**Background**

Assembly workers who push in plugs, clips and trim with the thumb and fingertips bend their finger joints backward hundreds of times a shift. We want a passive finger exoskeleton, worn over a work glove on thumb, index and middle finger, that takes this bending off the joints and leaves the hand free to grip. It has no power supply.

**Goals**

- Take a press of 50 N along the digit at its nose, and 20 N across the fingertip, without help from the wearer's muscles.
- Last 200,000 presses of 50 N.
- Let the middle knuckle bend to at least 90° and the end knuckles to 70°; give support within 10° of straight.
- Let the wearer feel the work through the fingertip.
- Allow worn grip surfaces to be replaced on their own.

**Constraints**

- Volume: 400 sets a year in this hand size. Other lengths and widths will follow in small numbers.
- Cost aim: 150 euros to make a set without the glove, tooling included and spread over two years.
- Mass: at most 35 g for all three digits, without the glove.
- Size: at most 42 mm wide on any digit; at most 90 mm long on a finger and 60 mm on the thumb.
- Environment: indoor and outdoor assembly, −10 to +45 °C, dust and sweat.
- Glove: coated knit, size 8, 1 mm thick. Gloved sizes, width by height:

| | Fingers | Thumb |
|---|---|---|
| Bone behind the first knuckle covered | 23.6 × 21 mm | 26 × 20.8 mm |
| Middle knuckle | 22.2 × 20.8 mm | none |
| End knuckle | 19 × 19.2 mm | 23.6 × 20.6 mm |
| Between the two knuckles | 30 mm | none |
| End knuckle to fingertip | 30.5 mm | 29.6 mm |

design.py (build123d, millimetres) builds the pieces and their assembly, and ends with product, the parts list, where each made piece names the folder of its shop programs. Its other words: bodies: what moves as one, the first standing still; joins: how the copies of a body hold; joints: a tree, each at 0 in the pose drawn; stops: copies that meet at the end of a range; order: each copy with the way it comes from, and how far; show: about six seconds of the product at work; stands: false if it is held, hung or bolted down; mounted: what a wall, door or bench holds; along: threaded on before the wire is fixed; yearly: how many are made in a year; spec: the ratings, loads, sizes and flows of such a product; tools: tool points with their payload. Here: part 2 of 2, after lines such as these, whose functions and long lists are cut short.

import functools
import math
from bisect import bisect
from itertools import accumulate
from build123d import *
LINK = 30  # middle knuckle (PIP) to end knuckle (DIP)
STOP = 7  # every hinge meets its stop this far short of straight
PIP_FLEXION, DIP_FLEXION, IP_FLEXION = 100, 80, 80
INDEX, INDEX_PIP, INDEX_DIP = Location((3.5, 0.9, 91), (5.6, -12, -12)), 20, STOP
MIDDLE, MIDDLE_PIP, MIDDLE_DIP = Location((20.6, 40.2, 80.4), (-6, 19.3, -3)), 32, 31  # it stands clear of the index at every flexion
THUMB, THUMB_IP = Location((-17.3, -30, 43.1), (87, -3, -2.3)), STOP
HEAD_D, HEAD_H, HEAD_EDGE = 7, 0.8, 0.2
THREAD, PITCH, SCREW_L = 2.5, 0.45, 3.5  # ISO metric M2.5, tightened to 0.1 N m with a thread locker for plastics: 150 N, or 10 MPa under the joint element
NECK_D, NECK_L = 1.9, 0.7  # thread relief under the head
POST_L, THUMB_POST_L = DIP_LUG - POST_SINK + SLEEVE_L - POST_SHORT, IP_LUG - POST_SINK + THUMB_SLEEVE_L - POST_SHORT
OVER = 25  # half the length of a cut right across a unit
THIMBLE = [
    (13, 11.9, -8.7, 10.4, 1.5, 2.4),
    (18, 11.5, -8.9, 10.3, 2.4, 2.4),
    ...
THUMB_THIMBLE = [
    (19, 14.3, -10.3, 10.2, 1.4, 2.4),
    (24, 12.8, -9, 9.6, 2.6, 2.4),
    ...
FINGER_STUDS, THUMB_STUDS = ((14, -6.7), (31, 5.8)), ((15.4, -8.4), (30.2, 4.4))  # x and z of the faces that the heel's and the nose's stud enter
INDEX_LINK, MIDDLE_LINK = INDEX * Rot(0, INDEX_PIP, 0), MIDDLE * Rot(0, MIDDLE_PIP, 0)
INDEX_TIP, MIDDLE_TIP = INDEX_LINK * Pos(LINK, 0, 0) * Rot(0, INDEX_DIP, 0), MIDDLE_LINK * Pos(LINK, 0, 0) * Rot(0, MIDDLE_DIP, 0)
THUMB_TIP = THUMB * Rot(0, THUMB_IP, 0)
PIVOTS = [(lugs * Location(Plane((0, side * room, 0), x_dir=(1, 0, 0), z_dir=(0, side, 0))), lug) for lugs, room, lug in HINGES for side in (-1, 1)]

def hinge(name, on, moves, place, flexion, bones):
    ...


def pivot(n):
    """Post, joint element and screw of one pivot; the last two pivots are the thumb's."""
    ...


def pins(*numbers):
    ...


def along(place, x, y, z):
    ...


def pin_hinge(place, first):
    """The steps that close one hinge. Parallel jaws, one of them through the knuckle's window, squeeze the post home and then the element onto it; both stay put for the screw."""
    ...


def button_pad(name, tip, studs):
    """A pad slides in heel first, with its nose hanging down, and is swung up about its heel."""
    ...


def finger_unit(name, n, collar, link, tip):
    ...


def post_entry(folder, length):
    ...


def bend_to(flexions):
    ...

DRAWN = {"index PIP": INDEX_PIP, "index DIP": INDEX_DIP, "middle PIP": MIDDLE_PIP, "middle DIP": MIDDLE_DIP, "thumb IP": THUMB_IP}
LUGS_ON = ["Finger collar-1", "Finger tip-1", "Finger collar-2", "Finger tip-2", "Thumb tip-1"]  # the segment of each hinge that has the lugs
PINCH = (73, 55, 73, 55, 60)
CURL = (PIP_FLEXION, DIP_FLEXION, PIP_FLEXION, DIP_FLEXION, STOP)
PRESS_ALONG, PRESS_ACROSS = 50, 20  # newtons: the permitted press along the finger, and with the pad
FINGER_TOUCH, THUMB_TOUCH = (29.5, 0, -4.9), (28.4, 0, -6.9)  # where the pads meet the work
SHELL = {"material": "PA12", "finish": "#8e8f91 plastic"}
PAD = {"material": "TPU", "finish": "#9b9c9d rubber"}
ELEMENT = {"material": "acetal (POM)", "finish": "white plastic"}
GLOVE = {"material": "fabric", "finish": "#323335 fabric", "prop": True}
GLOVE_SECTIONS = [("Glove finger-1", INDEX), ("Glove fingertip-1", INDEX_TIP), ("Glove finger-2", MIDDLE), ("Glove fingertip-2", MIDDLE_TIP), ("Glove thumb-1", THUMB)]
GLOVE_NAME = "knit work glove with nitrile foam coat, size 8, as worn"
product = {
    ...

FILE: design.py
    "pieces": {
        "Finger collar": {"folder": "finger_collar", **SHELL},
        "Finger middle": {"folder": "finger_middle", **SHELL},
        "Finger tip": {"folder": "finger_tip", **SHELL},
        "Thumb collar": {"folder": "thumb_collar", **SHELL},
        "Thumb tip": {"folder": "thumb_tip", **SHELL},
        "Finger pad": {"folder": "finger_pad", **PAD},
        "Thumb pad": {"folder": "thumb_pad", **PAD},
        "Joint element": {"folder": "joint_element", **ELEMENT},
        "Thumb joint element": {"folder": "thumb_joint_element", **ELEMENT},
        "Pivot post": post_entry("pivot_post", POST_L),
        "Thumb pivot post": post_entry("thumb_pivot_post", THUMB_POST_L),
        "Pivot screw": {"bought": f"slotted binding screw M{THREAD} x {SCREW_L}, low flat head {HEAD_D} x {HEAD_H}, stainless A2", "material": "stainless steel 304", "finish": "stainless steel", "grams": 0.33, "threads": [{"male": True, "d": THREAD, "pitch": PITCH, "from": [0, 0, -NECK_L], "to": [0, 0, -SCREW_L]}]},
        "Glove": {"bought": f"{GLOVE_NAME}: cuff and palm", "grams": 15.5, **GLOVE},
        "Glove finger": {"bought": f"{GLOVE_NAME}: finger between its knuckles", "grams": 0.6, **GLOVE},
        "Glove fingertip": {"bought": f"{GLOVE_NAME}: fingertip", "grams": 0.4, **GLOVE},
        "Glove thumb": {"bought": f"{GLOVE_NAME}: end of the thumb", "grams": 0.5, **GLOVE},
    },
    "bodies": {
        "hand": ["Glove-1", "Finger collar-1", "Finger collar-2", "Thumb collar-1", *pins(1, 2, 5, 6)],
        "index middle": ["Finger middle-1", "Glove finger-1"],
        "index tip": ["Finger tip-1", "Finger pad-1", "Glove fingertip-1", *pins(3, 4)],
        "middle finger middle": ["Finger middle-2", "Glove finger-2"],
        "middle finger tip": ["Finger tip-2", "Finger pad-2", "Glove fingertip-2", *pins(7, 8)],
        "thumb tip": ["Thumb tip-1", "Thumb pad-1", "Glove thumb-1", *pins(9, 10)],
    },
    "joints": [
        hinge("index PIP", "hand", "index middle", INDEX, PIP_FLEXION, ["Glove-1", "Glove finger-1"]),
        hinge("index DIP", "index middle", "index tip", INDEX_TIP, DIP_FLEXION, ["Glove finger-1", "Glove fingertip-1"]),
        hinge("middle PIP", "hand", "middle finger middle", MIDDLE, PIP_FLEXION, ["Glove-1", "Glove finger-2"]),
        hinge("middle DIP", "middle finger middle", "middle finger tip", MIDDLE_TIP, DIP_FLEXION, ["Glove finger-2", "Glove fingertip-2"]),
        hinge("thumb IP", "hand", "thumb tip", THUMB, IP_FLEXION, ["Glove-1", "Glove thumb-1"]),
    ],
    "joins": [
        ["Finger pad-1", "Finger tip-1", "snap"], ["Finger pad-2", "Finger tip-2", "snap"], ["Thumb pad-1", "Thumb tip-1", "snap"],
        *[[pivot(2 * k + n)[0], lugs, "press"] for k, lugs in enumerate(LUGS_ON) for n in (1, 2)],
        *[[*pivot(n + 1)[:2], "press"] for n in range(len(PIVOTS))],
    ],
    "stops": [{"joint": joint, "at": end - DRAWN[joint], "between": pair} for joint, flexion, pair in (
        ("index PIP", PIP_FLEXION, ["Finger collar-1", "Finger middle-1"]), ("index DIP", DIP_FLEXION, ["Finger middle-1", "Finger tip-1"]),
        ("middle PIP", PIP_FLEXION, ["Finger collar-2", "Finger middle-2"]), ("middle DIP", DIP_FLEXION, ["Finger middle-2", "Finger tip-2"]),
        ("thumb IP", IP_FLEXION, ["Thumb collar-1", "Thumb tip-1"])) for end in (STOP, flexion)],
    "order": [
        finger_unit("index unit", 1, INDEX, INDEX_LINK, INDEX_TIP),
        finger_unit("middle unit", 2, MIDDLE, MIDDLE_LINK, MIDDLE_TIP),
        {"group": "thumb unit", "steps": [
            {"put": ["Thumb collar-1"]},
            {"put": ["Thumb tip-1"], "from": along(THUMB, 1, 0, 0), "travel": OVER},
            *pin_hinge(THUMB, 9),
            button_pad("Thumb pad-1", THUMB_TIP, THUMB_STUDS),
        ]},
        # The wearer pulls the glove on in one piece and slides each finished unit down a straightened digit
        {"group": "gloved hand", "steps": [{"put": ["Glove-1"]}, *[{"put": [part], "from": along(place, 1, 0, 0), "travel": OVER} for part, place in GLOVE_SECTIONS]]},
        {"put": ["@gloved hand"]},
        {"put": ["@index unit"], "along": "Glove-1"},
        {"put": ["@middle unit"], "along": "Glove-1"},
        {"put": ["@thumb unit"], "along": "Glove-1"},
    ],
    "show": [
        {"move": bend_to(PINCH), "seconds": 1.8},
        {"move": bend_to(PINCH), "seconds": 0.4},
        {"move": bend_to([STOP] * len(DRAWN)), "seconds": 1.8},
        {"move": bend_to([STOP] * len(DRAWN)), "seconds": 0.8},
        {"move": bend_to(CURL), "seconds": 1.8},
        {"move": bend_to(DRAWN.values()), "seconds": 1.6},
    ],
    "tools": [{"on": part, "at": list((place * Pos(*point)).position), "payload_kg": PRESS_ACROSS / 10} for part, place, point in (
        ("Finger pad-1", INDEX_TIP, FINGER_TOUCH), ("Finger pad-2", MIDDLE_TIP, FINGER_TOUCH), ("Thumb pad-1", THUMB_TIP, THUMB_TOUCH))],
    "spec": {
        "grams": 27,
        "loads": [
            {"on": "Finger tip-1", "newtons": PRESS_ALONG, "way": along(INDEX_TIP, -1, 0, 0), "at": list((INDEX_TIP * Pos(THIMBLE[-1][0], 0, THIMBLE[-1][4])).position)},
            {"on": "Thumb tip-1", "newtons": PRESS_ALONG, "way": along(THUMB_TIP, -1, 0, 0), "at": list((THUMB_TIP * Pos(THUMB_THIMBLE[-1][0], 0, THUMB_THIMBLE[-1][4])).position)},
            *[{"joint": f"{finger} PIP", "newton_metres": PRESS_ACROSS * (LINK + THIMBLE[-1][0]) / 1000} for finger in ("index", "middle")],
            *[{"joint": f"{finger} DIP", "newton_metres": PRESS_ACROSS * THIMBLE[-1][0] / 1000} for finger in ("index", "middle")],
            {"joint": "thumb IP", "newton_metres": PRESS_ACROSS * THUMB_THIMBLE[-1][0] / 1000},
        ],
    },
    # No drives, cables or boards: the wearer's fingers move it
    "stands": False,
    "mounted": ["Glove-1"],  # the wearer's arm carries it
}
